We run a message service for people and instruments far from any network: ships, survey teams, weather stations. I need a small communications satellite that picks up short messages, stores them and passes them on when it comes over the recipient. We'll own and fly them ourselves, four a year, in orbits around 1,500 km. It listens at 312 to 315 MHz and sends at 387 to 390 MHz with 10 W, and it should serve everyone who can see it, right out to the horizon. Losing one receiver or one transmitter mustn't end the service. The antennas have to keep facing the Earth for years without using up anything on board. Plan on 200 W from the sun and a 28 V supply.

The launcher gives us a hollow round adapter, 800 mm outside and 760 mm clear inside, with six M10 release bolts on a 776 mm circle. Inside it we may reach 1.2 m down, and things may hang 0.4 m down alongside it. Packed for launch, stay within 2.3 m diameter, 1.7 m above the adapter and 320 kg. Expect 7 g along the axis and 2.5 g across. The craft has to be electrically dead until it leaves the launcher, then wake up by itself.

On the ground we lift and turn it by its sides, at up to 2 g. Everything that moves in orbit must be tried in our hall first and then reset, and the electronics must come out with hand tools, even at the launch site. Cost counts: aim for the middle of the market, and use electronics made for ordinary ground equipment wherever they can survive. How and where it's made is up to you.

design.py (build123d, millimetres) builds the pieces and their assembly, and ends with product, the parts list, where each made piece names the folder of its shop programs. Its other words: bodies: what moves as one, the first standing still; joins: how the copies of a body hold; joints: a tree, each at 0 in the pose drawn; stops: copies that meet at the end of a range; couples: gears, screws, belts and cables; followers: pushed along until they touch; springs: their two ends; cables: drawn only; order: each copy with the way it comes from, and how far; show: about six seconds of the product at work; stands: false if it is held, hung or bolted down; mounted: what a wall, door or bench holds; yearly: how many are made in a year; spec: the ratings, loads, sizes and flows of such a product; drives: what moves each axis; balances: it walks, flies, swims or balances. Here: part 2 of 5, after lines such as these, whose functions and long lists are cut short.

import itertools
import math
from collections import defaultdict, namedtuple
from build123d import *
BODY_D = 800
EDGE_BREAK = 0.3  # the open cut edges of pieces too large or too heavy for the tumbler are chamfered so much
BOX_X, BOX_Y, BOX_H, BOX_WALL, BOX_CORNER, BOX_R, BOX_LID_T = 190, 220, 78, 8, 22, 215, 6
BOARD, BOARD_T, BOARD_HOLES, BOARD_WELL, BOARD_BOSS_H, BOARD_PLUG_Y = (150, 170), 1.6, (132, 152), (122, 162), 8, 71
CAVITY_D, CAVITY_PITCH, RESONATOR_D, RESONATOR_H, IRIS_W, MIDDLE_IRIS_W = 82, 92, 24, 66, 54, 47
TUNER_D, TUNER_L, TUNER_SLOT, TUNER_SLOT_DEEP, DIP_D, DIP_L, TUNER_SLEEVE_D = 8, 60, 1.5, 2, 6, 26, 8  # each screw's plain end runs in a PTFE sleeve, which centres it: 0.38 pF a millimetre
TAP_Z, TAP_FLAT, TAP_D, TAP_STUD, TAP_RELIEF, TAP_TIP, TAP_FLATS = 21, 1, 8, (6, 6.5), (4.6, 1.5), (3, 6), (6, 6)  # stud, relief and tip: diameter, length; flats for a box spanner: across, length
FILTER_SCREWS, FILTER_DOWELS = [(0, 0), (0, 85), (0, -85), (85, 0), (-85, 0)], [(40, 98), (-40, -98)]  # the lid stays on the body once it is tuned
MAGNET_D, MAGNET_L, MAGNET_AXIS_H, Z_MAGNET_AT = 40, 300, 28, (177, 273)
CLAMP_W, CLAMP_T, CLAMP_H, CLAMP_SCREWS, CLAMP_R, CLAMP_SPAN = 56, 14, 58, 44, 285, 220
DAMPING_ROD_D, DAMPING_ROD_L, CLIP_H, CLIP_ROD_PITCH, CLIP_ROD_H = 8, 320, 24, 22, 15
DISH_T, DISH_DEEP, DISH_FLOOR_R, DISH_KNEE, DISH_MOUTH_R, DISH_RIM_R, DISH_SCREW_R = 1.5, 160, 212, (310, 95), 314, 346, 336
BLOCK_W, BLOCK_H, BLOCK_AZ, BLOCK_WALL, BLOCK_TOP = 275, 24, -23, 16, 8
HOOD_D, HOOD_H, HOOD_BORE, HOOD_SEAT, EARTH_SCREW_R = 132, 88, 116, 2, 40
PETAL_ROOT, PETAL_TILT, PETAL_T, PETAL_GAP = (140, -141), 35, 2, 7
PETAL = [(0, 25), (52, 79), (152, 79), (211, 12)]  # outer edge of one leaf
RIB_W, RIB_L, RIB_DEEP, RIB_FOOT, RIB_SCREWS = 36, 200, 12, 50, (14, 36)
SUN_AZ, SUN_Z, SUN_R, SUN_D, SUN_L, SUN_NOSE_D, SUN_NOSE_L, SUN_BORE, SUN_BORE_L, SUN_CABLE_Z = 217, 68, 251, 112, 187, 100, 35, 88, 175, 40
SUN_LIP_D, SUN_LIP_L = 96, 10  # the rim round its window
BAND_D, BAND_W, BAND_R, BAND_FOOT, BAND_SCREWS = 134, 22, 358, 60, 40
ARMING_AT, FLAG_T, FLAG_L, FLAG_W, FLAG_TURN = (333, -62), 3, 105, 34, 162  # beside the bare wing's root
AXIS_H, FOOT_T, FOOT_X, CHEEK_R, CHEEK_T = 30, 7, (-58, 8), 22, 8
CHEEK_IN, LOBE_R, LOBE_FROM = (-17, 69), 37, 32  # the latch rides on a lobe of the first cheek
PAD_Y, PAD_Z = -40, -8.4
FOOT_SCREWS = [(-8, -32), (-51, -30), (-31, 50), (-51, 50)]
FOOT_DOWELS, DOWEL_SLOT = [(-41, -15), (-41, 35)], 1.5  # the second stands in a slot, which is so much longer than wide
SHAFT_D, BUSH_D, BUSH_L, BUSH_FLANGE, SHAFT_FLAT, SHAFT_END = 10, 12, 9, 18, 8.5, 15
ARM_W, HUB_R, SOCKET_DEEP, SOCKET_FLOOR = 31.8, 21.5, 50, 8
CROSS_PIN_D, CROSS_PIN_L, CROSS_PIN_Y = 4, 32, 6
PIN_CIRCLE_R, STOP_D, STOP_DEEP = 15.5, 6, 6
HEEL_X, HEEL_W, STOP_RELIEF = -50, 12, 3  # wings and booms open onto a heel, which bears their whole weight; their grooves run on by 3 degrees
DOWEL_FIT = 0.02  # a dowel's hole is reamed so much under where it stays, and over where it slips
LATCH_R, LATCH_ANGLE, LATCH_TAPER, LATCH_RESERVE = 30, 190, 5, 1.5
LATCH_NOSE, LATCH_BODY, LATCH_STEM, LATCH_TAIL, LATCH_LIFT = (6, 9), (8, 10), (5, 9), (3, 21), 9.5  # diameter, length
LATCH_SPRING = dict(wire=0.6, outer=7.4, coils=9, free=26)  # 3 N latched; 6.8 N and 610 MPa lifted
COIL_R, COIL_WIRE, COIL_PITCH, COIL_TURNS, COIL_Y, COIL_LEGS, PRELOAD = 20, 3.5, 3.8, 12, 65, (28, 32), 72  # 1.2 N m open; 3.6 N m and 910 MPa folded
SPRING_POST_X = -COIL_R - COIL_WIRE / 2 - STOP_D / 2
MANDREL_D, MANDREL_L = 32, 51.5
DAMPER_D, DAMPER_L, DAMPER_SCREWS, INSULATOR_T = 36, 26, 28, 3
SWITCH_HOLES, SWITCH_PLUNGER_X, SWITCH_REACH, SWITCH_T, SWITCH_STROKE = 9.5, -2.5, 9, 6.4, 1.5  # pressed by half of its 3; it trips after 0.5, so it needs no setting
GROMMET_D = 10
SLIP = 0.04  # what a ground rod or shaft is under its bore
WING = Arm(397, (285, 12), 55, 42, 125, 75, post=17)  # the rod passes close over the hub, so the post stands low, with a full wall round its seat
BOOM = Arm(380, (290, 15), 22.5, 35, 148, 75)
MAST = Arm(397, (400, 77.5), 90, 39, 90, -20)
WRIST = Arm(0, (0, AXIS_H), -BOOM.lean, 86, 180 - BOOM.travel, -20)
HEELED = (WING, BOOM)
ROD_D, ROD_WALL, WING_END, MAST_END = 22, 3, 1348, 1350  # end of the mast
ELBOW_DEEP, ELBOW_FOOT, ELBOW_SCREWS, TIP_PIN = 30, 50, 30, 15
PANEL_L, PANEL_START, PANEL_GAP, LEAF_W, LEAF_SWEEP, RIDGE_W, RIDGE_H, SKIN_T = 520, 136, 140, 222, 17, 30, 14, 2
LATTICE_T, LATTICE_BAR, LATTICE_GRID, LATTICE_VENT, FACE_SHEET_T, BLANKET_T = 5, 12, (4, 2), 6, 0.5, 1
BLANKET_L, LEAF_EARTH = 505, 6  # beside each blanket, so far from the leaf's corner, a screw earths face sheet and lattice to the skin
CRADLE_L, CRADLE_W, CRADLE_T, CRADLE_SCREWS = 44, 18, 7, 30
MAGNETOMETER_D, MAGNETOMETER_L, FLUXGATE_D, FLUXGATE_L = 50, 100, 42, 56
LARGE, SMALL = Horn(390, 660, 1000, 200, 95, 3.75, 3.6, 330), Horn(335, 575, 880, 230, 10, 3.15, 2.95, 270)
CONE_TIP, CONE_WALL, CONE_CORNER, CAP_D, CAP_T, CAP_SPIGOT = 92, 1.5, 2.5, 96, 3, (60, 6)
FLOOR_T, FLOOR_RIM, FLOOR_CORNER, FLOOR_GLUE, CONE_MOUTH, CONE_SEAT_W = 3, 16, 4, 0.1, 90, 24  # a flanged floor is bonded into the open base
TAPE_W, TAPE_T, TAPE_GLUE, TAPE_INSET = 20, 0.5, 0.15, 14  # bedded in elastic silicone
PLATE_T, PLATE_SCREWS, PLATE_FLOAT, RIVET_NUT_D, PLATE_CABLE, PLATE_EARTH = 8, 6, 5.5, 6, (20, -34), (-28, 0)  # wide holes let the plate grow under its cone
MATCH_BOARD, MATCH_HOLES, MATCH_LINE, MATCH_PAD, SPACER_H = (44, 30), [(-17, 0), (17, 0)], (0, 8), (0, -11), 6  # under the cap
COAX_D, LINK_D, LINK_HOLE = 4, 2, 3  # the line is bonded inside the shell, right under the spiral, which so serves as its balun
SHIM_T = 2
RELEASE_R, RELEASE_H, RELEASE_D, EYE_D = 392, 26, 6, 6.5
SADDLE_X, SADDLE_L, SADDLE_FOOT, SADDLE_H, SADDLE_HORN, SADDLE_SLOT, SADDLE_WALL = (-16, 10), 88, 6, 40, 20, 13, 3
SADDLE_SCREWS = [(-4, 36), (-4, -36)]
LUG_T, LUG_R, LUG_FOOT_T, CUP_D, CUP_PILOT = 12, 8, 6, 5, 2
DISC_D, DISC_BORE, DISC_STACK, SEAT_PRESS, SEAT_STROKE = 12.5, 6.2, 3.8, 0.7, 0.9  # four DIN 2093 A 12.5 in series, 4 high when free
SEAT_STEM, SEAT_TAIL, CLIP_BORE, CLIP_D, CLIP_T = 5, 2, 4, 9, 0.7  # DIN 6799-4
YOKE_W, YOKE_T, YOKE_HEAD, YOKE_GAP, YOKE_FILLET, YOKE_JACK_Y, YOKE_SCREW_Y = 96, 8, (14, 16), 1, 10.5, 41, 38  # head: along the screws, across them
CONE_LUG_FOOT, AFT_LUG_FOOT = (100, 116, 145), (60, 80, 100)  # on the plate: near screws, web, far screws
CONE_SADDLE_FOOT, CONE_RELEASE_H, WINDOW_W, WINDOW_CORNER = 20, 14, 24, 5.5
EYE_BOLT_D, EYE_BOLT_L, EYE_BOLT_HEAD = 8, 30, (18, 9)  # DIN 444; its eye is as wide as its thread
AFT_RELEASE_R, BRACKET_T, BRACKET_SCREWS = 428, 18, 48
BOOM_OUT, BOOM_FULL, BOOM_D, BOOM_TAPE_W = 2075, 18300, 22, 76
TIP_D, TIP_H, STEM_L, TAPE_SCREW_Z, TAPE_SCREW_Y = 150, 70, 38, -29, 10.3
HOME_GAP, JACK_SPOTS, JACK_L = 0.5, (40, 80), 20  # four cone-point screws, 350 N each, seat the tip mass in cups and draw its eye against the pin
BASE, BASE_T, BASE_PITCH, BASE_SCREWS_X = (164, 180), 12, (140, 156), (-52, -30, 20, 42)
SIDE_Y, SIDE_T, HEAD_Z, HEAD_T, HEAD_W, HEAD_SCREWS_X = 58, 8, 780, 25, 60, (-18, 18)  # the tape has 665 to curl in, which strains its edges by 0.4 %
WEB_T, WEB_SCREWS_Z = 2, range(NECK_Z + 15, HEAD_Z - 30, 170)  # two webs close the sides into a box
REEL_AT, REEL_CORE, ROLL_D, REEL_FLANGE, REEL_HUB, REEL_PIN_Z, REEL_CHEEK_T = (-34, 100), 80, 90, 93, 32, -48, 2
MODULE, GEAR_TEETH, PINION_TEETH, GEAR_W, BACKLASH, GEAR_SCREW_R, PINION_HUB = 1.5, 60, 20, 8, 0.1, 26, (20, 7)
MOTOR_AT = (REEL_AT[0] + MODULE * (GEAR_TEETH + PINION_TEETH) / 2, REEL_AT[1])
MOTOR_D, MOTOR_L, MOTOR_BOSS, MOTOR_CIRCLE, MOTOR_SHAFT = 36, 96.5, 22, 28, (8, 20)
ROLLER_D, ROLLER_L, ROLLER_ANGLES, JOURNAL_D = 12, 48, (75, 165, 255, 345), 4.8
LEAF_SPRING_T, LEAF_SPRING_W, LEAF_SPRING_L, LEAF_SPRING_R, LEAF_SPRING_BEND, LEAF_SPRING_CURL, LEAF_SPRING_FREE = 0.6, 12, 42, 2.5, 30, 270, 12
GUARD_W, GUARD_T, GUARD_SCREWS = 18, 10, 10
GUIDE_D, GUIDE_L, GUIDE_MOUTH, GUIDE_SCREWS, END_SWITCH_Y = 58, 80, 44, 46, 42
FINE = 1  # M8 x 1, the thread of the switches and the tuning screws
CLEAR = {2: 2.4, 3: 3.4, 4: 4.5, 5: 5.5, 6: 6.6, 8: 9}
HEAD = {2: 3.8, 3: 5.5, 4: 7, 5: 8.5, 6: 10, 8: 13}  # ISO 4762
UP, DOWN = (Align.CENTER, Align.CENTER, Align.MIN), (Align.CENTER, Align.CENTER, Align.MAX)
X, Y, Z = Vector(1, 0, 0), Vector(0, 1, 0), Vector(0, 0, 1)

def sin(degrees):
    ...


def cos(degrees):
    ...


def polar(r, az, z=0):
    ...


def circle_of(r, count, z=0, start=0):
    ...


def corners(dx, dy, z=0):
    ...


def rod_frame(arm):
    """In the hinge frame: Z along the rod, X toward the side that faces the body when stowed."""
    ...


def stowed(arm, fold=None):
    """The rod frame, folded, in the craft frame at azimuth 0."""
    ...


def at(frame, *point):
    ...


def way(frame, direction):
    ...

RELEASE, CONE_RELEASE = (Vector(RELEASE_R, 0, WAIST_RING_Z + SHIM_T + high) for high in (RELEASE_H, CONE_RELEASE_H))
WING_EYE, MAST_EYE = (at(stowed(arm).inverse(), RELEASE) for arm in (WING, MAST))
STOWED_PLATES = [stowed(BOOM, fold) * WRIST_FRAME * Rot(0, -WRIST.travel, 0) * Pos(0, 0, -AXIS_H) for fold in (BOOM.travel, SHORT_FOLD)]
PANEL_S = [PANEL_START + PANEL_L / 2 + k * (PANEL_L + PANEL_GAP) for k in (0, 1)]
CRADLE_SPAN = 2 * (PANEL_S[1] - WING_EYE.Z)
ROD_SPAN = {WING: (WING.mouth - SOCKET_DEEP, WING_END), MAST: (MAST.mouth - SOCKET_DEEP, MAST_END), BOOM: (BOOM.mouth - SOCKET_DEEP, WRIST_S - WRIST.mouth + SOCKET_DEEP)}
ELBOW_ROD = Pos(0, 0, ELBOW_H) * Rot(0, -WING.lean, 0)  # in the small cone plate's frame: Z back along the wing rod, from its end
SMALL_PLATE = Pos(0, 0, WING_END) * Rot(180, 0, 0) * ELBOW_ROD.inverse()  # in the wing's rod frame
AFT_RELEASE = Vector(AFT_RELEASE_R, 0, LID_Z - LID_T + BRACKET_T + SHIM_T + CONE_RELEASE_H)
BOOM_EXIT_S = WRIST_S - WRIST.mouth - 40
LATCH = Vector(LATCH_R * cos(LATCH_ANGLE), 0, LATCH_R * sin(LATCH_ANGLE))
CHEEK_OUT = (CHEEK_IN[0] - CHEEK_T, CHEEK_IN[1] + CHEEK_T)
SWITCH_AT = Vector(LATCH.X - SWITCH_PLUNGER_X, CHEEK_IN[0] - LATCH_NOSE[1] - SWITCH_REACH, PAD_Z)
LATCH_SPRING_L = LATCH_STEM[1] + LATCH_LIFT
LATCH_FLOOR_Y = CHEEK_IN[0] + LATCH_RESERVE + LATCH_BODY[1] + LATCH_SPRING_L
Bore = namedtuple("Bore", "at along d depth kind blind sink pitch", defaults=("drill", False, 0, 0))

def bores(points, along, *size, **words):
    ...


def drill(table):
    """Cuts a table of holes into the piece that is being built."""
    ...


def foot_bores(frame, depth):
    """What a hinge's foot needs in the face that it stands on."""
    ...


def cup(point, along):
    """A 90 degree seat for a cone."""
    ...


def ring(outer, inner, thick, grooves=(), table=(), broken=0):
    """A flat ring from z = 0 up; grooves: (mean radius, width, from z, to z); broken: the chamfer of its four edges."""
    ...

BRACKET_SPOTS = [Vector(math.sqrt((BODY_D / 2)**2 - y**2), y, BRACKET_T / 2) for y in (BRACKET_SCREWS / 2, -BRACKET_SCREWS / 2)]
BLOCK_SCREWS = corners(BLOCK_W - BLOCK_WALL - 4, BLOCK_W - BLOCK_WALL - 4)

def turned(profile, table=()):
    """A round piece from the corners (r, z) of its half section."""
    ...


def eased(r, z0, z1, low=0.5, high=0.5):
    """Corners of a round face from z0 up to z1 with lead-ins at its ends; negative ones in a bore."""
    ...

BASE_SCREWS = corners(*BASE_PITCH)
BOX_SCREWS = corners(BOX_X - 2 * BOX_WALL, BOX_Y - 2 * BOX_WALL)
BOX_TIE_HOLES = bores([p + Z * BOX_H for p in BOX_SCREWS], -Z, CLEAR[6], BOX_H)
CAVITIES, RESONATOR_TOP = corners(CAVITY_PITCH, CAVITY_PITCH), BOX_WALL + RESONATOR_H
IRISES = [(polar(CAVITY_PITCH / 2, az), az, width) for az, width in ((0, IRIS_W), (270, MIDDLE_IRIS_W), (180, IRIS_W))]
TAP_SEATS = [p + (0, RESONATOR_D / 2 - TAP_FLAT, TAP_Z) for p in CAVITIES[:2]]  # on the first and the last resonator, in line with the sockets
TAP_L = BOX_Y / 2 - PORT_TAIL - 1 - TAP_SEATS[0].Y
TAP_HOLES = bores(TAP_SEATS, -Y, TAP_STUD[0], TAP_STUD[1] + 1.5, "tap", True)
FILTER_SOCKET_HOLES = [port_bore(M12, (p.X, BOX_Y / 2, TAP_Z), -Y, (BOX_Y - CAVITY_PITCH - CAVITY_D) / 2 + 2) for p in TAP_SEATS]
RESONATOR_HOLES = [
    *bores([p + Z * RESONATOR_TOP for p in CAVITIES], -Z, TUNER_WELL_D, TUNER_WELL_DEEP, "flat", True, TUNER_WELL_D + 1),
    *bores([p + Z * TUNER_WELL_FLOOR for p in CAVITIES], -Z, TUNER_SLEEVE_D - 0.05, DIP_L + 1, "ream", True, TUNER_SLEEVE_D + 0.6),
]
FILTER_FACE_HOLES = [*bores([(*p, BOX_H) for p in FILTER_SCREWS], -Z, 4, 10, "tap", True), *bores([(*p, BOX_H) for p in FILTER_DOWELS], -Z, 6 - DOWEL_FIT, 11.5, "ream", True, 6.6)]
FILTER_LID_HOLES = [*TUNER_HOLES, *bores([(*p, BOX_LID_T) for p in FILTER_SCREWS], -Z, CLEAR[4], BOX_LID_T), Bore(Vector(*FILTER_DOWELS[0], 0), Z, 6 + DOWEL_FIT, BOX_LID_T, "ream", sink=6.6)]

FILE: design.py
def make_filter_body():
    """Four coaxial cavities, coupled in a U by irises that reach the floor; the lid over each resonator and the screw that dips into it are its capacitor."""
    with BuildPart() as body:
        with BuildSketch():
            RectangleRounded(BOX_X, BOX_Y, BOX_WALL)
        extrude(amount=BOX_H)
        with BuildSketch(Plane.XY.offset(BOX_WALL)):
            with Locations(*CAVITIES):
                Circle(CAVITY_D / 2)
            for middle, az, width in IRISES:
                with Locations(middle):
                    Rectangle(width, CAVITY_PITCH / 2, rotation=az)
        extrude(amount=BOX_H, mode=Mode.SUBTRACT)
        with BuildSketch(Plane.XY.offset(BOX_WALL)):
            with Locations(*CAVITIES):
                Circle(RESONATOR_D / 2)
            with Locations(*[(p.X, p.Y) for p in TAP_SEATS]):
                Rectangle(RESONATOR_D, RESONATOR_D, align=(Align.CENTER, Align.MIN), mode=Mode.SUBTRACT)
        extrude(amount=RESONATOR_H)
        drill(BOX_TIE_HOLES + FILTER_SOCKET_HOLES + TAP_HOLES + RESONATOR_HOLES + FILTER_FACE_HOLES)
    return body.part


TUNER = [(0, 0), *eased((DIP_D - SLIP) / 2, 0, DIP_L, 0.5, 0), *eased(TUNER_D / 2, DIP_L, TUNER_L, 0.7, 0.7), (0, TUNER_L)]


def make_tuning_screw():
    """z = 0 is the tip of its plain end."""
    with BuildPart() as screw:
        add(turned(TUNER))
        with Locations((0, 0, TUNER_L)):
            Box(TUNER_D, TUNER_SLOT, TUNER_SLOT_DEEP, align=DOWN, mode=Mode.SUBTRACT)
    return screw.part


def make_tuner_sleeve():
    """Pressed in flush with the floor of its well, it closes snugly on its screw."""
    return turned([*eased(TUNER_SLEEVE_D / 2, 0, DIP_L, 0.4, 0), ((DIP_D + DOWEL_FIT) / 2, DIP_L), ((DIP_D + DOWEL_FIT) / 2, 0)])


def make_tap_pin():
    """Screwed into its resonator through the socket's hole; the socket's sprung contact then takes its tip. z = 0 is its shoulder."""
    (stud, stud_l), (tip, tip_l), (across, flats_l), relief = TAP_STUD, TAP_TIP, TAP_FLATS, TAP_RELIEF
    threaded = [(0, -stud_l), *eased(stud / 2, -stud_l, -relief[1], 0.7, 0), (relief[0] / 2, -relief[1]), (relief[0] / 2, 0)]
    with BuildPart() as pin:
        add(turned([*threaded, *eased(TAP_D / 2, 0, TAP_L, 0, 0.3), *eased(tip / 2, TAP_L, TAP_L + tip_l, 0), (0, TAP_L + tip_l)]))
        with Locations(*[(0, k * (across + TAP_D) / 2, TAP_L) for k in (1, -1)]):
            Box(TAP_D, TAP_D, flats_l, align=DOWN, mode=Mode.SUBTRACT)
    return pin.part


def plate(size, radius, thick, spots, d, table=()):
    with BuildPart() as piece:
        with BuildSketch():
            RectangleRounded(*size, radius)
            with Locations(*spots):
                Circle(d / 2, mode=Mode.SUBTRACT)
        extrude(amount=thick)
        drill(table)
    return piece.part


def make_box_lid():
    return plate((BOX_X, BOX_Y), BOX_WALL, BOX_LID_T, BOX_SCREWS, CLEAR[6])


def make_filter_lid():
    """A reamed hole and a slot on the body's dowels keep the tuning screws in line with their sleeves."""
    x, y = FILTER_DOWELS[1]
    with BuildPart() as lid:
        add(make_box_lid())
        with BuildSketch():
            with Locations((x, y)):
                SlotOverall(6.1 + DOWEL_SLOT, 6.1, rotation=math.degrees(math.atan2(y, x)))
        extrude(amount=BOX_LID_T, mode=Mode.SUBTRACT)
        drill(FILTER_LID_HOLES)
    return lid.part


def make_unit_board():
    return plate(BOARD, 10, BOARD_T, corners(*BOARD_HOLES), 3.2)


def make_matching_board():
    return plate(MATCH_BOARD, 3, BOARD_T, MATCH_HOLES, 3.2, [Bore(Vector(*MATCH_PAD, 0), Z, LINK_D, BOARD_T)])


CLAMP_FOOT_HOLES = bores([(k * CLAMP_SCREWS / 2, 0, 0) for k in (1, -1)], Z, 5, 10, "tap", True)
CLAMP_HOLES = [*CLAMP_FOOT_HOLES, Bore(Z * CLAMP_H, -Z, 5, CLAMP_H - MAGNET_AXIS_H - MAGNET_D / 2 + 1, "tap")]
CLIP_HOLES = [*CLAMP_FOOT_HOLES, *bores([(k * CLIP_ROD_PITCH / 2, -CLAMP_T / 2, CLIP_ROD_H) for k in (1, -1)], Y, DAMPING_ROD_D + 0.1, CLAMP_T)]


def clamp(height, table, bore=0):
    with BuildPart() as block:
        with BuildSketch(Plane.XZ) as side:
            Rectangle(CLAMP_W, height, align=(Align.CENTER, Align.MIN))
            fillet(side.vertices().group_by(Axis.Y)[-1], height / 4)
            if bore:
                with Locations((0, MAGNET_AXIS_H)):
                    Circle(bore / 2, mode=Mode.SUBTRACT)
        extrude(amount=CLAMP_T / 2, both=True)
        drill(table)
    return block.part


def make_magnet_clamp():
    return clamp(CLAMP_H, CLAMP_HOLES, MAGNET_D + 0.2)


def make_rod_clip():
    return clamp(CLIP_H, CLIP_HOLES)


def make_damping_rod():
    with BuildPart() as rod:
        Cylinder(DAMPING_ROD_D / 2, DAMPING_ROD_L)
    return rod.part


# ---------------------------------------------------------------- end face
HOOD_SCREWS = circle_of((HOOD_D + HOOD_BORE) / 4, 3)
EARTH_SCREWS = circle_of(EARTH_SCREW_R, 2, 0, 90)
BLOCK_HOLES = [
    *bores([p + Z * BLOCK_H for p in BLOCK_SCREWS], -Z, CLEAR[4], BLOCK_H, sink=9.1),  # flush screws
    *bores([p + Z * (BLOCK_H - BLOCK_TOP) for p in HOOD_SCREWS + EARTH_SCREWS], Z, CLEAR[4], BLOCK_TOP), Bore(Z * (BLOCK_H - BLOCK_TOP), Z, GROMMET_D, BLOCK_TOP),
]
HOOD_HOLES = bores(HOOD_SCREWS, Z, 4, 12, "tap", True)
RIB_HOLES = bores([(x, 0, 0) for x in RIB_SCREWS], Z, 4, 10, "tap", True)
PETAL_FRAME = Pos(0, 0, DISH_DEEP + PETAL_ROOT[1]) * Rot(0, -PETAL_TILT, 0)  # on its rib
SUN_HOLES = [Bore(Vector(0, -SUN_D / 2, SUN_CABLE_Z), Y, GROMMET_D, (SUN_D - SUN_BORE) / 2 + 2)]
BAND_HOLES = [*bores([(k * BAND_SCREWS / 2, -SUN_Z, BAND_W / 2) for k in (1, -1)], Y, 5, 10, "tap", True), Bore(Vector(0, BAND_D / 2, BAND_W / 2), -Y, 5, (BAND_D - SUN_D) / 2 + 1, "tap")]


def make_mirror_block():
    with BuildPart() as block:
        Box(BLOCK_W, BLOCK_W, BLOCK_H, align=UP)
        with BuildSketch():
            RectangleRounded(BLOCK_W - 2 * BLOCK_WALL, BLOCK_W - 2 * BLOCK_WALL, BLOCK_WALL)
        extrude(amount=BLOCK_H - BLOCK_TOP, mode=Mode.SUBTRACT)
        with Locations((0, 0, BLOCK_H - HOOD_SEAT)):
            Cylinder(HOOD_D / 2 + 0.15, HOOD_SEAT, align=UP, mode=Mode.SUBTRACT)
        drill(BLOCK_HOLES)
    return block.part


def make_sensor_hood():
    return turned([*eased(HOOD_D / 2, 0, HOOD_H), *eased(HOOD_BORE / 2, 0, HOOD_H, -0.5, -0.5)[::-1]], HOOD_HOLES)


def make_petal_leaf():
    with BuildPart() as leaf:
        with BuildSketch():
            Polygon((PETAL[-1][0], PETAL_GAP / 2), *PETAL[::-1], (0, PETAL_GAP / 2), align=None)
        extrude(amount=PETAL_T)
    return leaf.part


def make_petal_rib():
    on_slope = lambda s, h: (at(PETAL_FRAME, s, 0, h).X, at(PETAL_FRAME, s, 0, h).Z)
    with BuildPart() as rib:
        with BuildSketch(Plane.XZ) as side:
            Polygon((0, 0), (RIB_FOOT, 0), on_slope(2 * RIB_FOOT, -RIB_DEEP), on_slope(RIB_L, -RIB_DEEP), on_slope(RIB_L, 0), on_slope(0, 0), align=None)
            fillet(side.vertices().sort_by_distance(on_slope(2 * RIB_FOOT, -RIB_DEEP))[0], 20)
        extrude(amount=RIB_W / 2, both=True)
        drill(RIB_HOLES)
    return rib.part


def make_sun_sensor_housing():
    step, lip = SUN_L - SUN_NOSE_L, SUN_L - SUN_LIP_L
    return turned([(0, 0), *eased(SUN_D / 2, 0, step, 2, 1), *eased(SUN_NOSE_D / 2, step, lip, 0), *eased(SUN_LIP_D / 2, lip, SUN_L, 0, 1), *eased(SUN_BORE / 2, SUN_L - SUN_BORE_L, SUN_L, 0, -0.5)[::-1], (0, SUN_L - SUN_BORE_L)], SUN_HOLES)


def make_sensor_band():
    with BuildPart() as band:
        with BuildSketch() as face:
            Circle(BAND_D / 2)
            Rectangle(BAND_FOOT, SUN_Z, align=(Align.CENTER, Align.MAX))
            fillet(face.vertices().filter_by_position(Axis.Y, 1 - SUN_Z, -1), 8)
            Circle(SUN_D / 2 + 0.1, mode=Mode.SUBTRACT)
        extrude(amount=BAND_W)
        drill(BAND_HOLES)
    return band.part


def make_arming_flag():
    with BuildPart() as flag:
        with BuildSketch() as face:
            Polygon((-14, -14), (14, -14), (35, -9), (60, -FLAG_W / 2), (FLAG_L, -12), (FLAG_L, 12), (60, FLAG_W / 2), (35, 9), (14, 14), (-14, 14), align=None)
            fillet(face.vertices(), 8)
            Circle(6.25, mode=Mode.SUBTRACT)
        extrude(amount=FLAG_T)
    return flag.part


# ---------------------------------------------------------------- hinges
CLEVIS_AXIS_HOLES = [
    Bore(Y * CHEEK_OUT[1], -Y, BUSH_D, CHEEK_OUT[1] - CHEEK_OUT[0], "ream"),
    *bores([(0, CHEEK_OUT[1], k * DAMPER_SCREWS / 2) for k in (1, -1)], -Y, 3, CHEEK_T, "tap"),
]
CLEVIS_PIN_HOLES = [Bore(LATCH + Y * CHEEK_OUT[0], Y, LATCH_NOSE[0], CHEEK_T, "ream"), Bore(Vector(PIN_CIRCLE_R, CHEEK_OUT[0], 0), Y, STOP_D - DOWEL_FIT, CHEEK_T, "ream", sink=STOP_D + 0.6)]
CLEVIS_FOOT_HOLES = [
    Bore(Vector(*FOOT_SCREWS[0], PAD_Z), -Z, HEAD[5] + 1, AXIS_H - FOOT_T + PAD_Z, "flat", True), *bores([(x, y, FOOT_T - AXIS_H) for x, y in FOOT_SCREWS], -Z, CLEAR[5], FOOT_T),
    Bore(Vector(*FOOT_DOWELS[0], -AXIS_H), Z, 4 + DOWEL_FIT, FOOT_T, "ream", sink=5), Bore(Vector(-COIL_R, COIL_Y, FOOT_T - AXIS_H), -Z, COIL_WIRE + 0.1, FOOT_T),
]
CLEVIS_SWITCH_HOLES = bores([SWITCH_AT + X * k * SWITCH_HOLES / 2 for k in (1, -1)], -Z, 2, 6.5, "tap", True)

def make_clevis():
    """The cheeks overhang the foot, which leaves room for the folded panel's edge."""
    with BuildPart() as clevis:
        with Locations((FOOT_X[0], PAD_Y, -AXIS_H)):
            Box(FOOT_X[1] - FOOT_X[0], CHEEK_OUT[1] - PAD_Y, FOOT_T, align=Align.MIN)
        with Locations((-LOBE_R, PAD_Y, -AXIS_H)):  # pad for the switch
            Box(LOBE_R + FOOT_X[1], CHEEK_OUT[0] - PAD_Y, AXIS_H + PAD_Z, align=Align.MIN)
        for y, back in ((CHEEK_IN[0], LOBE_R), (CHEEK_OUT[1], CHEEK_R)):
            with BuildSketch(Plane.XZ.offset(-y)) as cheek:
                Circle(CHEEK_R)
                if back == LOBE_R:
                    with BuildLine():
                        CenterArc((0, 0), LOBE_R, LOBE_FROM, 180 - LOBE_FROM)
                        Polyline((-LOBE_R, 0), (0, 0), polar(CHEEK_R, LOBE_FROM - math.degrees(math.acos(CHEEK_R / LOBE_R))), polar(LOBE_R, LOBE_FROM))
                    make_face()
                with Locations((-back, -AXIS_H)):
                    Rectangle(back + FOOT_X[1], AXIS_H, align=Align.MIN)
                fillet(cheek.vertices().filter_by_position(Axis.X, 1, CHEEK_R - 1).sort_by(Axis.Y)[1], 5.5)
            extrude(amount=CHEEK_T)
        with BuildSketch(Plane.XY.offset(-AXIS_H)):
            with Locations(FOOT_DOWELS[1]):
                SlotOverall(4 + DOWEL_SLOT, 4 + 2 * DOWEL_FIT, rotation=90)
        extrude(amount=FOOT_T, mode=Mode.SUBTRACT)
        drill(CLEVIS_AXIS_HOLES + CLEVIS_PIN_HOLES + CLEVIS_FOOT_HOLES + CLEVIS_SWITCH_HOLES)
    return clevis.part


def pin_way(arm):
    return Vector(cos(arm.pin), 0, sin(arm.pin))


def socket_holes(frame, mouth, deep):
    """A rod's socket, 22 H7, open behind for the cables, and its cross pin."""
    ahead = way(frame, Z)
    return [Bore(at(frame, 0, 0, mouth), -ahead, ROD_D, deep, "ream", True, ROD_D + 1), Bore(at(frame, 0, 0, mouth), -ahead, ROD_D - 2 * ROD_WALL, deep + SOCKET_FLOOR + 1),
            Bore(at(frame, 0, -ARM_W / 2, mouth - deep / 2), way(frame, Y), CROSS_PIN_D, ARM_W)]


def arm_holes(arm):
    """The holes that enter from the latch side, from the spring side, and from the edge."""
    socket, through, pin = socket_holes(rod_frame(arm), arm.mouth, SOCKET_DEEP)
    latch = [Bore(Y * -ARM_W / 2, Y, SHAFT_D, ARM_W, "ream", sink=SHAFT_D + 1), Bore(LATCH - Y * ARM_W / 2, Y, LATCH_BODY[0], LATCH_FLOOR_Y + ARM_W / 2, "flat", True), pin]
    spring = [Bore(Vector(SPRING_POST_X, ARM_W / 2, arm.post), -Y, STOP_D - DOWEL_FIT, 9.5, "ream", True, STOP_D + 0.6), Bore(LATCH + Y * ARM_W / 2, -Y, CLEAR[3], ARM_W / 2 - LATCH_FLOOR_Y)]
    far = (HUB_R if arm in HEELED else LOBE_R) + 2  # the shaft's pin can be punched out from either end
    edge = [socket, *([through] if arm != WRIST else []), *[Bore(pin_way(arm) * r + Y * CROSS_PIN_Y, pin_way(arm) * -math.copysign(1, r), CROSS_PIN_D, abs(r)) for r in (HUB_R + 1, -far)]]
    return latch, spring, edge


def hinge_arm(arm):
    """An elbow from the hub to the rod's socket; an arc groove on the stop dowel sets its travel."""
    rod, half, relief = rod_frame(arm), ARM_W / 2, STOP_RELIEF * (arm in HEELED)
    flat = lambda h, s: (at(rod, h, 0, s).X, at(rod, h, 0, s).Z)
    strip = lambda w, s0, s1: [flat(-w, s0), flat(w, s0), flat(w, s1), flat(-w, s1)]
    with BuildSketch() as web:
        Circle(HUB_R)
        with Locations((SPRING_POST_X, arm.post), (LATCH.X, LATCH.Z)):
            Circle(STOP_D + 1.5)
        with Locations(flat(0, arm.mouth - 30)):
            Circle(ROD_D / 2 + 1)
        make_hull()
    with BuildPart() as piece:
        with BuildSketch(Plane.XZ):
            add(web.sketch)
            if arm in HEELED:
                with Locations((HEEL_X, FOOT_T - AXIS_H)):
                    Rectangle(HEEL_W, HEEL_W, align=(Align.CENTER, Align.MIN))
            Polygon(*strip(half, arm.mouth - SOCKET_DEEP - SOCKET_FLOOR, arm.mouth), align=None)
            Polygon(*strip(ROD_D / 2 + 2.5, arm.mouth, arm.mouth + 120), align=None, mode=Mode.SUBTRACT)  # the rod's way
            offset(amount=5.5)
            offset(amount=-5.5)
        extrude(amount=half, both=True)
        with BuildSketch(Plane.XZ.offset(half)):
            with BuildLine(mode=Mode.PRIVATE) as track:
                CenterArc((0, 0), PIN_CIRCLE_R, -relief, arm.travel + relief)
            SlotArc(track.edge(), STOP_D + 0.1)
        extrude(amount=-STOP_DEEP, mode=Mode.SUBTRACT)
        drill([bore for side in arm_holes(arm) for bore in side])
    return piece.part


def make_wing_arm():
    return hinge_arm(WING)


def make_boom_arm():
    return hinge_arm(BOOM)


def make_mast_arm():
    return hinge_arm(MAST)


def make_wrist_arm():
    return hinge_arm(WRIST)


# Shafts: from, to, place of the cross pin; the flat at the upper end drives a damper or a potentiometer
HINGE_SHAFT, REEL_SHAFT = (CHEEK_OUT[0], CHEEK_OUT[1] + SHAFT_END, CROSS_PIN_Y), (-SIDE_Y - SIDE_T, SIDE_Y + SIDE_T + SHAFT_END, -REEL_PIN_Z)


def shaft_holes(size):
    return [Bore(Vector(SHAFT_D / 2, 0, size[2]), -X, CROSS_PIN_D, SHAFT_D)]


def shaft(size):
    with BuildPart() as piece:
        with Locations((0, 0, size[0])):
            Cylinder((SHAFT_D - SLIP) / 2, size[1] - size[0], align=UP)
        chamfer(piece.edges().filter_by(GeomType.CIRCLE), 0.5)
        with Locations((SHAFT_FLAT - SHAFT_D / 2, 0, size[1])):
            Box(SHAFT_D, SHAFT_D, SHAFT_END - INSULATOR_T, align=(Align.MIN, Align.CENTER, Align.MAX), mode=Mode.SUBTRACT)
        drill(shaft_holes(size))
    return piece.part


def make_hinge_shaft():
    return shaft(HINGE_SHAFT)


def make_reel_shaft():
    return shaft(REEL_SHAFT)


def make_spring_mandrel():
    return turned([*eased(MANDREL_D / 2, 0, MANDREL_L, 1, 1), *eased(SHAFT_D / 2 + 0.1, 0, MANDREL_L, 0, 0)[::-1]])


def latch_profile(allowance=0):
    """Nose toward -z; z = 0 is where it seats in the cheek's face. allowance: what is left on nose and body for grinding."""
    (nose, nose_l), (body, body_l), (stem, stem_l), (tail, tail_l) = LATCH_NOSE, LATCH_BODY, LATCH_STEM, LATCH_TAIL
    taper, shoulder = lambda z: nose / 2 + z * sin(LATCH_TAPER) / cos(LATCH_TAPER) + allowance, LATCH_RESERVE + body_l
    front = [(taper(-nose_l) - 0.5, -nose_l), *[(taper(z), z) for z in (0.5 - nose_l, LATCH_RESERVE)], *eased((body - SLIP) / 2 + allowance, LATCH_RESERVE, shoulder, 0.3, 0.3)]
    return [(0, -nose_l), *front, *eased(stem / 2, shoulder, shoulder + stem_l, 0, 0.2), *eased(tail / 2, shoulder + stem_l, shoulder + stem_l + tail_l, 0), (0, shoulder + stem_l + tail_l)]


def make_latch_pin():
    """Its tail passes through the arm and carries a knob, which is pulled to fold the arm."""
    return turned(latch_profile())


def make_latch_spring():
    return ring(LATCH_SPRING["outer"], LATCH_SPRING["outer"] - 2 * LATCH_SPRING["wire"], LATCH_SPRING_L)


COIL_TIPS = Vector(-COIL_R, COIL_Y, -COIL_LEGS[0]), Vector(-COIL_R, COIL_Y - COIL_PITCH * COIL_TURNS, COIL_LEGS[1])


def make_torsion_spring():
    """The first leg stands in the hinge's foot, the second presses on the arm's post. Folding winds it tighter."""
    with BuildPart() as spring:
        with BuildLine():
            coil = Helix(COIL_PITCH, COIL_PITCH * COIL_TURNS, COIL_R, lefthand=True)
        with BuildSketch(Plane(coil @ 0, z_dir=coil % 0)):
            Circle(COIL_WIRE / 2)
        sweep(is_frenet=True)
        for end, length, direction in zip(spring.faces().filter_by(GeomType.PLANE).sort_by(Axis.Z), COIL_LEGS, (Y, -Y)):
            extrude(end, amount=length, dir=direction, clean=False)
    return spring.part


DAMPER_SPOTS = [(k * DAMPER_SCREWS / 2, 0) for k in (1, -1)]


def make_insulator():
    with BuildPart() as disc:
        with BuildSketch():
            Circle(DAMPER_D / 2 + 2)
            Circle(BUSH_D / 2, mode=Mode.SUBTRACT)
            with Locations(*DAMPER_SPOTS):
                Circle(CLEAR[3] / 2, mode=Mode.SUBTRACT)
        extrude(amount=INSULATOR_T)
    return disc.part


# ---------------------------------------------------------------- rods, panels and hold-downs
def rod_holes(arm):
    """In the rod frame: cross pins at both ends, cradle screws and cable exits."""
    (first, last), r = ROD_SPAN[arm], ROD_D / 2
    pins = bores([(0, -r, first + SOCKET_DEEP / 2), (0, -r, last - (SOCKET_DEEP / 2 if arm == BOOM else TIP_PIN))], Y, CROSS_PIN_D, ROD_D)
    if arm == BOOM:
        return pins + [Bore(Vector(r, 0, BOOM_EXIT_S), -X, GROMMET_D, ROD_D)]
    cradles = [s + k * CRADLE_SPAN / 2 for s in PANEL_S for k in (1, -1)] if arm == WING else [MAST_EYE.Z]
    screws = bores([(r, 0, s + k * CRADLE_SCREWS / 2) for s in cradles for k in (1, -1)], -X, 5, ROD_WALL + 1, "tap")
    return pins + screws + bores([(r, 0, s) for s in PANEL_S if arm == WING], -X, GROMMET_D, ROD_WALL + 2)


def rod(arm):
    first, last = ROD_SPAN[arm]
    with BuildPart() as tube:
        with BuildSketch(Plane.XY.offset(first)):
            Circle((ROD_D - SLIP) / 2)
            Circle(ROD_D / 2 - ROD_WALL, mode=Mode.SUBTRACT)
        extrude(amount=last - first)
        drill(rod_holes(arm))
    return tube.part


def make_wing_rod():
    return rod(WING)


def make_boom_rod():
    return rod(BOOM)


def make_mast_rod():
    return rod(MAST)


def make_rod_cap():
    return turned([(0, -10), *eased(ROD_D / 2 - ROD_WALL - 0.05, -10, 0, 0.5, 0), *eased(ROD_D / 2, 0, 3, 0, 1), (0, 3)])


MAGNETOMETER_HOLES = [Bore(Vector(0, -ARM_W / 2, TIP_PIN), Y, CROSS_PIN_D, ARM_W)]


def make_magnetometer_housing():
    socket, seat = 2 * TIP_PIN, MAGNETOMETER_L - FLUXGATE_L
    inside = [*eased(FLUXGATE_D / 2, seat, MAGNETOMETER_L, 0, -0.5)[::-1], *eased(ROD_D / 2 - ROD_WALL, socket, seat, 0, 0)[::-1], *eased(ROD_D / 2, 0, socket, -0.5, 0)[::-1]]
    return turned([*eased(ARM_W / 2, 0, socket, 0.5, 0), *eased(MAGNETOMETER_D / 2, socket + 9, MAGNETOMETER_L, 0, 1), *inside], MAGNETOMETER_HOLES)


# Panel frame: X along the rod, Z away from it, zero on the ridge's black face
SKIN_BEND_R = 6
SKIN_HOLES = [((i * CRADLE_SPAN / 2 + k * CRADLE_SCREWS / 2, 0), CLEAR[5]) for i in (1, -1) for k in (1, -1)] + [((0, 0), GROMMET_D)]
LATTICE_W = LEAF_W - 4
LEAF_FRAMES = [Rot(0, 0, turn) * Pos(0, RIDGE_W / 2, 0) * Rot(LEAF_SWEEP, 0, 0) * Pos(0, LEAF_W - LATTICE_W / 2, SKIN_T) for turn in (0, 180)]
LEAF_SCREW = Vector(PANEL_L / 2 - LEAF_EARTH, LEAF_EARTH - LATTICE_W / 2)  # lattice and skin are bonded and then tapped in one go; tapped apart here
SKIN_EARTH_HOLES = [Bore(at(leaf, LEAF_SCREW), way(leaf, -Z), 3, SKIN_T, "tap") for leaf in LEAF_FRAMES]


def make_panel_skin():
    edge = (RIDGE_W / 2 + LEAF_W * cos(LEAF_SWEEP), LEAF_W * sin(LEAF_SWEEP))
    with BuildPart() as skin:
        with BuildSketch(Plane.YZ):
            with BuildLine():
                FilletPolyline((-edge[0], edge[1]), (-RIDGE_W / 2, 0), (RIDGE_W / 2, 0), edge, radius=SKIN_BEND_R + SKIN_T)
                offset(amount=SKIN_T, side=Side.LEFT)
            make_face()
        extrude(amount=PANEL_L / 2, both=True)
        drill([Bore(Vector(*spot, 0), Z, d, SKIN_T + 1) for spot, d in SKIN_HOLES] + SKIN_EARTH_HOLES)
    return skin.part


def make_panel_lattice():
    """Every window vents through a slit in the outer bar."""
    nx, ny = LATTICE_GRID
    dx, dy = (PANEL_L - LATTICE_BAR) / nx, (LATTICE_W - LATTICE_BAR) / ny
    with BuildPart() as lattice:
        with BuildSketch():
            Rectangle(PANEL_L, LATTICE_W)
            with GridLocations(dx, dy, nx, ny):
                RectangleRounded(dx - LATTICE_BAR, dy - LATTICE_BAR, 8, mode=Mode.SUBTRACT)
            with GridLocations(dx, LATTICE_W, nx, 2):
                Rectangle(LATTICE_VENT, 3 * LATTICE_BAR, mode=Mode.SUBTRACT)
        extrude(amount=LATTICE_T)
        drill([Bore(LEAF_SCREW, Z, 3, LATTICE_T, "tap")])
    return lattice.part


def make_face_sheet():
    """Carries the cells all over, and takes their heat to the lattice."""
    with BuildPart() as sheet:
        with BuildSketch():
            Rectangle(PANEL_L, LATTICE_W)
            with Locations(LEAF_SCREW):
                Circle(CLEAR[3] / 2, mode=Mode.SUBTRACT)
        extrude(amount=FACE_SHEET_T)
    return sheet.part


CRADLE_HOLES = bores([(RIDGE_H, 0, k * CRADLE_SCREWS / 2) for k in (1, -1)], -X, 5, CRADLE_T, "tap")  # bonded on and then tapped in one go with the rod; tapped apart here


def make_cradle():
    with BuildPart() as cradle:
        with BuildSketch():
            with Locations((RIDGE_H - CRADLE_T / 2, 0)):
                Rectangle(CRADLE_T, CRADLE_W)
            Circle(ROD_D / 2, mode=Mode.SUBTRACT)
        extrude(amount=CRADLE_L / 2, both=True)
        drill(CRADLE_HOLES)
    return cradle.part


# Lugs lie in XY. Each has the place of the pin, and the way to the body's axis, when its arm is stowed
Eye = namedtuple("Eye", "at way")


def stowed_eye(frame, pin):
    flat = (frame * Rot(90, 0, 0)).inverse()
    return Eye(at(flat, pin), way(flat, -X))


ROD_EYE = Eye(Y * round(WING_EYE.X - RIDGE_H - SKIN_T, 1), Y)
CONE_EYES, AFT_EYE = [stowed_eye(plate, CONE_RELEASE) for plate in STOWED_PLATES], stowed_eye(stowed(WING) * SMALL_PLATE, AFT_RELEASE)


def eye_holes(eye):
    """The eye's far wall bears on the pin; the cup in the tip takes the seat cone."""
    return [Bore(eye.at - eye.way * (EYE_D - RELEASE_D) / 2 + Z * LUG_T / 2, -Z, EYE_D, LUG_T, "ream", sink=EYE_D + 0.6), cup(eye.at + eye.way * LUG_R, -eye.way)]


def make_rod_lug():
    with BuildPart() as lug:
        with BuildSketch() as face:
            Rectangle(CRADLE_L, LUG_FOOT_T, align=(Align.CENTER, Align.MIN))
            Rectangle(2 * LUG_R, ROD_EYE.at.Y, align=(Align.CENTER, Align.MIN))
            with Locations(ROD_EYE.at):
                Circle(LUG_R)
            fillet(face.vertices().filter_by_position(Axis.Y, LUG_FOOT_T - 1, LUG_FOOT_T + 1).filter_by_position(Axis.X, -LUG_R - 1, LUG_R + 1), 2.6)
        extrude(amount=LUG_T / 2, both=True)
        drill(bores([(k * CRADLE_SCREWS / 2, LUG_FOOT_T, 0) for k in (1, -1)], -Y, CLEAR[5], LUG_FOOT_T) + eye_holes(ROD_EYE))
    return lug.part


def pin_frame(eye):
    """In a cone's lug: the origin on the pin, X along it and away from the plate, Z outboard."""
    return Plane(eye.at, x_dir=Z.cross(eye.way), z_dir=-eye.way).location


def lug_screws(foot):
    return [(x, k * YOKE_SCREW_Y) for x in foot[::2] for k in (1, -1)]


def plate_lug(eye, foot):
    """A foot on the back of a cone's plate, a wide web, and a head that carries the eye bolt and the two jack screws."""
    (near, root, far), (thick, high), pin, face = foot, YOKE_HEAD, pin_frame(eye), SADDLE_X[1] + YOKE_GAP
    head = [at(pin, x, 0, z) for x, z in ((-high / 2, face), (high / 2, face), (high / 2, face + thick), (-high / 2, face + thick))]
    start, end = Vector(root, YOKE_T / 2), at(pin, (YOKE_T - high) / 2, 0, face + thick / 2)
    with BuildPart() as lug:
        with BuildSketch():
            with Locations((near - 8, 0)):
                Rectangle(far - near + 16, YOKE_T, align=Align.MIN)
            with Locations((start + end) / 2):
                Rectangle((end - start).length, YOKE_T, rotation=X.get_angle(end - start))
            Polygon(*head, align=None)
            offset(amount=YOKE_FILLET)
            offset(amount=-YOKE_FILLET)
        extrude(amount=YOKE_W / 2, both=True)
        drill(bores([(x, 0, y) for x, y in lug_screws(foot)], Y, 5, YOKE_T + 2, "tap", True))
        drill([Bore(at(pin, 0, y, face), -eye.way, d, thick + 10, "tap") for y, d in ((0, EYE_BOLT_D), (YOKE_JACK_Y, 6), (-YOKE_JACK_Y, 6))])
    return lug.part


def make_cone_lug():
    return plate_lug(CONE_EYES[0], CONE_LUG_FOOT)


def make_long_cone_lug():
    return plate_lug(CONE_EYES[1], CONE_LUG_FOOT)


def make_aft_lug():
    return plate_lug(AFT_EYE, AFT_LUG_FOOT)


def make_saddle_shim():
    with BuildPart() as shim:
        with BuildSketch():
            with Locations((sum(SADDLE_X) / 2, 0)):
                RectangleRounded(SADDLE_X[1] - SADDLE_X[0], SADDLE_L, 2)
            with Locations(*SADDLE_SCREWS):
                Circle(CLEAR[5] / 2, mode=Mode.SUBTRACT)
        extrude(amount=SHIM_T)
    return shim.part


CONE_SADDLE_H = CONE_RELEASE_H + SADDLE_HORN
CONE_SADDLE_HOLES = [
    *bores([(*p, CONE_SADDLE_FOOT) for p in SADDLE_SCREWS], -Z, CLEAR[5], CONE_SADDLE_FOOT), *[cup((SADDLE_X[1], k * YOKE_JACK_Y, CONE_RELEASE_H), -X) for k in (1, -1)],
    Bore(Z * CONE_SADDLE_H, -Z, 10, SADDLE_HORN - SADDLE_SLOT / 2, "tap"), Bore(Vector(), Z, RELEASE_D + 0.1, CONE_RELEASE_H - SADDLE_SLOT / 2, "ream"),
]


def make_cone_saddle():
    """The puller stands on top; its pin crosses the window and bears on both sides of it."""
    inner, outer = SADDLE_X
    with BuildPart() as saddle:
        with BuildSketch(Plane.YZ.offset(inner)) as face:
            Rectangle(YOKE_W, CONE_SADDLE_FOOT, align=(Align.CENTER, Align.MIN))
            Rectangle(2 * SADDLE_HORN, CONE_SADDLE_H, align=(Align.CENTER, Align.MIN))
            fillet(face.vertices().group_by(Axis.Y)[1].filter_by_position(Axis.X, -SADDLE_HORN - 1, SADDLE_HORN + 1), WINDOW_CORNER)
            with Locations((0, CONE_RELEASE_H)):
                RectangleRounded(WINDOW_W, SADDLE_SLOT, WINDOW_CORNER, mode=Mode.SUBTRACT)
        extrude(amount=outer - inner)
        drill(CONE_SADDLE_HOLES)
    return saddle.part


SADDLE_HOLES = [
    *bores([(*p, SADDLE_FOOT) for p in SADDLE_SCREWS], -Z, CLEAR[5], SADDLE_FOOT), Bore(Vector(SADDLE_X[0] + SADDLE_WALL, 0, RELEASE_H), -X, SEAT_STEM, SADDLE_WALL, "ream"),
    Bore(Vector(0, -SADDLE_HORN, RELEASE_H), Y, 10, SADDLE_HORN - SADDLE_SLOT / 2, "tap"), Bore(Vector(0, SADDLE_HORN, RELEASE_H), -Y, RELEASE_D + 0.1, SADDLE_HORN - SADDLE_SLOT / 2, "ream"),
]


def make_saddle():
    inner, outer = SADDLE_X
    with BuildPart() as saddle:
        with BuildSketch(Plane.YZ.offset(inner)) as face:
            Rectangle(SADDLE_L, SADDLE_FOOT, align=(Align.CENTER, Align.MIN))
            Rectangle(2 * SADDLE_HORN, SADDLE_H, align=(Align.CENTER, Align.MIN))
            fillet(face.vertices().group_by(Axis.Y)[1].filter_by_position(Axis.X, -SADDLE_HORN - 1, SADDLE_HORN + 1), 5.5)
        extrude(amount=outer - inner)
        with BuildSketch(Plane.YZ.offset(inner + SADDLE_WALL)):
            with Locations((0, SADDLE_H)):
                SlotOverall(2 * (SADDLE_H - 8), SADDLE_SLOT, rotation=90)
        extrude(amount=outer - inner, mode=Mode.SUBTRACT)
        drill(SADDLE_HOLES)
    return saddle.part


SEAT_CUP_Z = -LUG_R + SEAT_PRESS - SADDLE_X[0] - SADDLE_WALL  # where the seat cone is as wide as the cup's mouth


def make_seat_cone():
    """z = 0 is the inner face of the saddle's wall, with the clip resting on the outer one."""
    groove, cone = -SADDLE_WALL - CLIP_T - 0.04, lambda r: (r, SEAT_CUP_Z + CUP_D / 2 - r)
    stem = [*eased((SEAT_STEM - SLIP) / 2, -SADDLE_WALL - SEAT_TAIL, groove, 0.3, 0), (CLIP_BORE / 2, groove), (CLIP_BORE / 2, -SADDLE_WALL), *eased((SEAT_STEM - SLIP) / 2, -SADDLE_WALL, SEAT_STROKE, 0, 0)]
    head = [*eased(DISC_BORE / 2 - 0.1, SEAT_STROKE, DISC_STACK, 0, 0), *eased(DISC_D / 2 - 0.25, DISC_STACK, SEAT_CUP_Z - 0.4, 0, 0.3), cone(CUP_D / 2 + 0.4), cone(CUP_PILOT / 2 + 0.1)]
    return turned([(0, stem[0][1]), *stem, *head, (0, head[-1][1])])


def make_aft_bracket():
    """Screwed to the lid's rim, it carries the small cone's saddle; x = 0 is under the pin."""
    outer, reach = SADDLE_X[1], AFT_RELEASE_R + SADDLE_X[1] - BRACKET_SPOTS[0].X
    with BuildPart() as bracket:
        with BuildSketch():
            with Locations((outer, 0)):
                Rectangle(reach + 10, SADDLE_L, align=(Align.MAX, Align.CENTER))
            with Locations((-AFT_RELEASE_R, 0)):
                Circle(BODY_D / 2, mode=Mode.SUBTRACT)
        extrude(amount=BRACKET_T)
        drill([*bores([(outer, p.Y, p.Z) for p in BRACKET_SPOTS], -X, CLEAR[6], reach + 0.5), *bores([(*p, BRACKET_T) for p in SADDLE_SCREWS], -Z, 5, BRACKET_T, "tap")])
    return bracket.part


# ---------------------------------------------------------------- cones
def cone_r(horn, z):
    return horn.base / 2 - (horn.base - CONE_TIP) / 2 * z / horn.length


def cone_angle(horn):
    return math.degrees(math.atan2(horn.base - CONE_TIP, 2 * horn.length))


def plate_screws(horn):
    return circle_of((horn.plate - CONE_SEAT_W) / 2, PLATE_SCREWS, 0, 30)


def inner_r(horn, z, under):
    """Radius so far under the shell's outer face."""
    return cone_r(horn, z) - under / cos(cone_angle(horn))


def links(horn):
    """(azimuth, z) where a wire passes the shell: to the base band, and to the spiral's end."""
    turns = horn.turns - 0.02
    return (horn.start, FLOOR_RIM + LINK_HOLE), (horn.start - 360 * turns, spiral(horn, turns)[1])


def cone_body(horn, under=0):
    """The solid cone, so far under its outer face."""
    top = horn.length - CAP_T - under
    with BuildPart() as body:
        with BuildSketch(Plane.XZ) as section:
            corner = (inner_r(horn, top, under), top)
            Polygon((0, 0), (inner_r(horn, 0, under), 0), corner, (0, top), align=None)
            fillet(section.vertices().sort_by_distance(corner)[0], CONE_CORNER - under)
        revolve(axis=Axis.Z)
    return body.part


def cone_shell(horn):
    """Glass cloth, laid up in epoxy on a mandrel and cured: an insulator that grows by 14e-6 a kelvin, nearly as the copper on it does."""
    with BuildPart() as piece:
        add(cone_body(horn))
        add(cone_body(horn, CONE_WALL), mode=Mode.SUBTRACT)
        drill([Bore(Z * (horn.length - CAP_T), -Z, CAP_SPIGOT[0], CONE_WALL + 1), *[Bore(polar(cone_r(horn, z), az, z), -polar(1, az), LINK_HOLE, CONE_WALL + 1) for az, z in links(horn)]])
    return piece.part


def floor_body(horn, under=0):
    """The solid plug of a cone's base, so far inside its outer face."""
    rim = [(inner_r(horn, z, CONE_WALL + FLOOR_GLUE + under), z) for z in (under, FLOOR_RIM)]
    with BuildPart() as body:
        with BuildSketch(Plane.XZ) as section:
            Polygon((0, under), *rim, (0, FLOOR_RIM), align=None)
            fillet(section.vertices().sort_by_distance(rim[0])[0], FLOOR_CORNER - under)
        revolve(axis=Axis.Z)
    return body.part


def cone_floor(horn):
    """Laid up like the shell."""
    with BuildPart() as piece:
        add(floor_body(horn))
        add(floor_body(horn, FLOOR_T), mode=Mode.SUBTRACT)
        drill([Bore(Vector(), Z, CONE_MOUTH, FLOOR_T + 1), *bores(plate_screws(horn), Z, RIVET_NUT_D, FLOOR_T + 1, sink=RIVET_NUT_D + 1)])
    return piece.part


def make_large_cone_floor():
    return cone_floor(LARGE)


def make_small_cone_floor():
    return cone_floor(SMALL)


def make_large_cone():
    return cone_shell(LARGE)


def make_small_cone():
    return cone_shell(SMALL)


def make_cone_cap():
    d, length = CAP_SPIGOT
    return turned([(0, -length), *eased(d / 2 - 0.15, -length, 0, 1, 0), *eased(CAP_D / 2, 0, CAP_T, 0, 1), (0, CAP_T)], bores([(*p, -length) for p in MATCH_HOLES], Z, 3, 5.5, "tap", True))


def tape_r(horn, z, layer=0):
    """Radius of the middle of a tape on the cone; layer 1 lies on a band."""
    return cone_r(horn, z) + (TAPE_GLUE + TAPE_T / 2 + layer * (TAPE_T + 0.05)) / cos(cone_angle(horn))


def spiral(horn, turns):
    """(r, z) of the spiral tape, whose pitch closes toward the tip and whose start climbs onto the base band."""
    closing = (horn.pitch * horn.span - horn.length + 2 * TAPE_INSET + CAP_T) / horn.span**2
    z = TAPE_INSET + horn.pitch * turns - closing * turns**2
    climb = min(max((3 * TAPE_W - z + TAPE_INSET) / (1.8 * TAPE_W), 0), 1)
    return tape_r(horn, z, climb * climb * (3 - 2 * climb)), z


def spiral_tape(horn):
    steps = round(horn.turns * 24)
    with BuildPart() as tape:
        for turns in (horn.turns * k / steps for k in range(steps + 1)):
            r, z = spiral(horn, turns)
            with BuildSketch(Plane(Rot(0, 0, -360 * turns) * Pos(r, 0, z) * Rot(90, 0, 0))):
                Rectangle(TAPE_T, TAPE_W, rotation=cone_angle(horn))
        loft()
    return tape.part


def make_large_spiral():
    return spiral_tape(LARGE)


def make_small_spiral():
    return spiral_tape(SMALL)


def band_z(horn, end):
    """The tip band's edge meets the cap's rim."""
    return TAPE_INSET if end == "base" else horn.length - CAP_T - (TAPE_W * cos(cone_angle(horn)) + TAPE_T * sin(cone_angle(horn))) / 2


def band(horn, end):
    z = band_z(horn, end)
    with BuildPart() as piece:
        with BuildSketch(Plane.XZ):
            with Locations((tape_r(horn, z), z)):
                Rectangle(TAPE_T, TAPE_W, rotation=cone_angle(horn))
        revolve(axis=Axis.Z)
    return piece.part


def make_large_base_band():
    return band(LARGE, "base")


def make_large_tip_band():
    return band(LARGE, "tip")


def make_small_base_band():
    return band(SMALL, "base")


def make_small_tip_band():
    return band(SMALL, "tip")


def cone_plate_holes(horn):
    """z = 0 is the plate's open back; the cone lies under it."""
    lugs = lug_screws(CONE_LUG_FOOT) if horn == LARGE else [*ELBOW_SPOTS, *lug_screws(AFT_LUG_FOOT)]
    return [
        *bores(plate_screws(horn), -Z, PLATE_FLOAT, PLATE_T), Bore(Vector(*PLATE_CABLE, 0), -Z, GROMMET_D, PLATE_T),
        Bore(Vector(*PLATE_EARTH, 0), -Z, 3, PLATE_T, "tap"),
        *bores([(*p, -PLATE_T) for p in lugs], Z, CLEAR[5], PLATE_T, sink=11.3), *(foot_bores(Pos(0, 0, AXIS_H), PLATE_T) if horn == LARGE else []),
    ]


def cone_plate(horn):
    with BuildPart() as piece:
        Cylinder(horn.plate / 2, PLATE_T, align=DOWN)
        drill(cone_plate_holes(horn))
    return piece.part

def make_large_cone_plate():
    return cone_plate(LARGE)


def make_small_cone_plate():
    return cone_plate(SMALL)


ELBOW_SPOTS = [(k * ELBOW_SCREWS / 2, 0) for k in (1, -1)]
ELBOW_HOLES = [*socket_holes(ELBOW_ROD, ELBOW_DEEP, ELBOW_DEEP), *bores(ELBOW_SPOTS, Z, 5, 12, "tap", True)]


def make_cone_elbow():
    half = ARM_W / 2
    flat = lambda h, s: (at(ELBOW_ROD, h, 0, s).X, at(ELBOW_ROD, h, 0, s).Z)
    with BuildPart() as elbow:
        with BuildSketch(Plane.XZ) as side:
            Polygon((-ELBOW_FOOT / 2, 0), (ELBOW_FOOT / 2, 0), (ELBOW_FOOT / 2, 22), flat(-half, -SOCKET_FLOOR), flat(half, -SOCKET_FLOOR), flat(half, ELBOW_DEEP), flat(-half, ELBOW_DEEP), (-ELBOW_FOOT / 2, 22), align=None)
            fillet(side.vertices().sort_by_distance(flat(-half, -SOCKET_FLOOR))[0], 5.5)
        extrude(amount=half, both=True)
        drill(ELBOW_HOLES)
    return elbow.part


# ---------------------------------------------------------------- gravity boom
SIDE_MID_Y = SIDE_Y + SIDE_T / 2
# Leaf frame: X along the leaf from the roller's axis, Y away from the roll. The root is bent toward the roll, and lies on a guard bar
ROLLERS = [Pos(*REEL_AT) * Rot(0, 0, angle) * Pos((ROLL_D + ROLLER_D) / 2, 0, 0) * Rot(180, 0, 0) * Rot(0, 0, -90) for angle in ROLLER_ANGLES]  # in a side's frame
LEAF_ROOT = Pos(LEAF_SPRING_L, 0, 0) * Rot(0, 0, -LEAF_SPRING_BEND) * Pos(1 + GUARD_W / 2, LEAF_SPRING_R, 0)  # middle of the root's underside
GUARDS = [roller * LEAF_ROOT * Pos(0, -GUARD_T / 2, 0) for roller in ROLLERS]
GUARD_SPOTS = [at(guard, k * GUARD_SCREWS / 2, 0, 0) for guard in GUARDS for k in (1, -1)]
LEAF_SPRING_Z = ROLLER_L / 2 + 0.5 + LEAF_SPRING_W / 2
MOTOR_SCREWS = circle_of(MOTOR_CIRCLE / 2, 4, 0, 45)
BASE_HOLES = [*bores([p + Z * BASE_T for p in BASE_SCREWS], -Z, CLEAR[6], BASE_T), *bores([(x, k * SIDE_MID_Y, 0) for x in BASE_SCREWS_X for k in (1, -1)], Z, CLEAR[4], BASE_T, sink=9.1)]
SIDE_HOLES = [
    Bore(Vector(*REEL_AT, SIDE_T), -Z, BUSH_D, SIDE_T, "ream", sink=BUSH_D + 1), Bore(Vector(*MOTOR_AT, SIDE_T), -Z, MOTOR_BOSS + 0.1, SIDE_T, "ream"),
    *bores([Vector(*REEL_AT, SIDE_T) + p for p in DAMPER_SPOTS], -Z, 3, SIDE_T, "tap"), *bores([Vector(*MOTOR_AT, SIDE_T) + p for p in MOTOR_SCREWS], -Z, CLEAR[3], SIDE_T),
    *bores([p + Z * SIDE_T for p in GUARD_SPOTS], -Z, CLEAR[3], SIDE_T),
    *[Bore(Vector(k * HEAD_W / 2, z, SIDE_T / 2), X * -k, 4, 10, "tap", True) for z in WEB_SCREWS_Z for k in (1, -1)],
    *bores([(x, BASE_T, SIDE_T / 2) for x in BASE_SCREWS_X], Y, 4, 10, "tap", True), *bores([(x, HEAD_Z, SIDE_T / 2) for x in HEAD_SCREWS_X], -Y, 4, 12, "tap", True),
]
HEAD_SCREWS = [(x, k * SIDE_MID_Y) for x in HEAD_SCREWS_X for k in (1, -1)] + [(0, k * GUIDE_SCREWS / 2) for k in (1, -1)]
HEAD_HOLES = [
    Bore(Z * HEAD_T, -Z, BOOM_D + 0.4, HEAD_T, sink=BOOM_D + 2), *bores([(*p, HEAD_T) for p in HEAD_SCREWS], -Z, CLEAR[4], HEAD_T, sink=9.1),
    Bore(Vector(0, END_SWITCH_Y, HEAD_T), -Z, 8, HEAD_T, "tap", pitch=FINE), Bore(Vector(HEAD_W / 2, 0, HEAD_T / 2), -X, 10, (HEAD_W - BOOM_D) / 2 + 2, "tap"),
    Bore(Vector(-HEAD_W / 2, 0, HEAD_T / 2), X, RELEASE_D + 0.1, (HEAD_W - BOOM_D) / 2 + 1, "ream"), *[cup(p, -Z) for p in corners(*JACK_SPOTS, HEAD_T)],
]
GEAR_Z = BOOM_TAPE_W / 2 + 1
GEAR_SCREWS = circle_of(GEAR_SCREW_R, 3)
REEL_HOLES = [Bore(Vector(REEL_HUB / 2, 0, REEL_PIN_Z), -X, CROSS_PIN_D, REEL_HUB), *bores([p + Z * GEAR_Z for p in GEAR_SCREWS], -Z, 4, 12, "tap", True)]
GEAR_HOLES = bores([p + Z * GEAR_W for p in GEAR_SCREWS], -Z, CLEAR[4], GEAR_W)
PINION_HOLES = [Bore(Vector(PINION_HUB[0] / 2, 0, GEAR_W + PINION_HUB[1] / 2), -X, 4, (PINION_HUB[0] - MOTOR_SHAFT[0]) / 2 + 1, "tap")]
GUARD_HOLES = [
    *[Bore(Vector(i * GUARD_SCREWS / 2, 0, k * SIDE_Y), Z * -k, 3, 9, "tap", True) for i in (1, -1) for k in (1, -1)],
    *bores([(0, GUARD_T / 2, k * LEAF_SPRING_Z) for k in (1, -1)], -Y, 4, GUARD_T, "tap"),
]
GUIDE_HOLES = bores([(0, k * GUIDE_SCREWS / 2, 0) for k in (1, -1)], -Z, 4, 12, "tap", True)
STEM_HOLES = [  # the release pin's eye, and two flush screws that hold the tape round the stem
    Bore(Vector(BOOM_D / 2, 0, (EYE_D - RELEASE_D - HEAD_T) / 2 - HOME_GAP), -X, EYE_D, BOOM_D),
    *[Bore(Vector(0, k * BOOM_D / 2, TAPE_SCREW_Z), Y * -k, 3, 9.5, "tap", True, 6.8 + BOOM_D - 2 * TAPE_SCREW_Y) for k in (1, -1)],
]
JACK_HOLES = [*bores(corners(*JACK_SPOTS, TIP_H), -Z, 7, TIP_H - JACK_L, blind=True, sink=7 + 2 * EDGE_BREAK), *bores(corners(*JACK_SPOTS), Z, 6, JACK_L, "tap")]
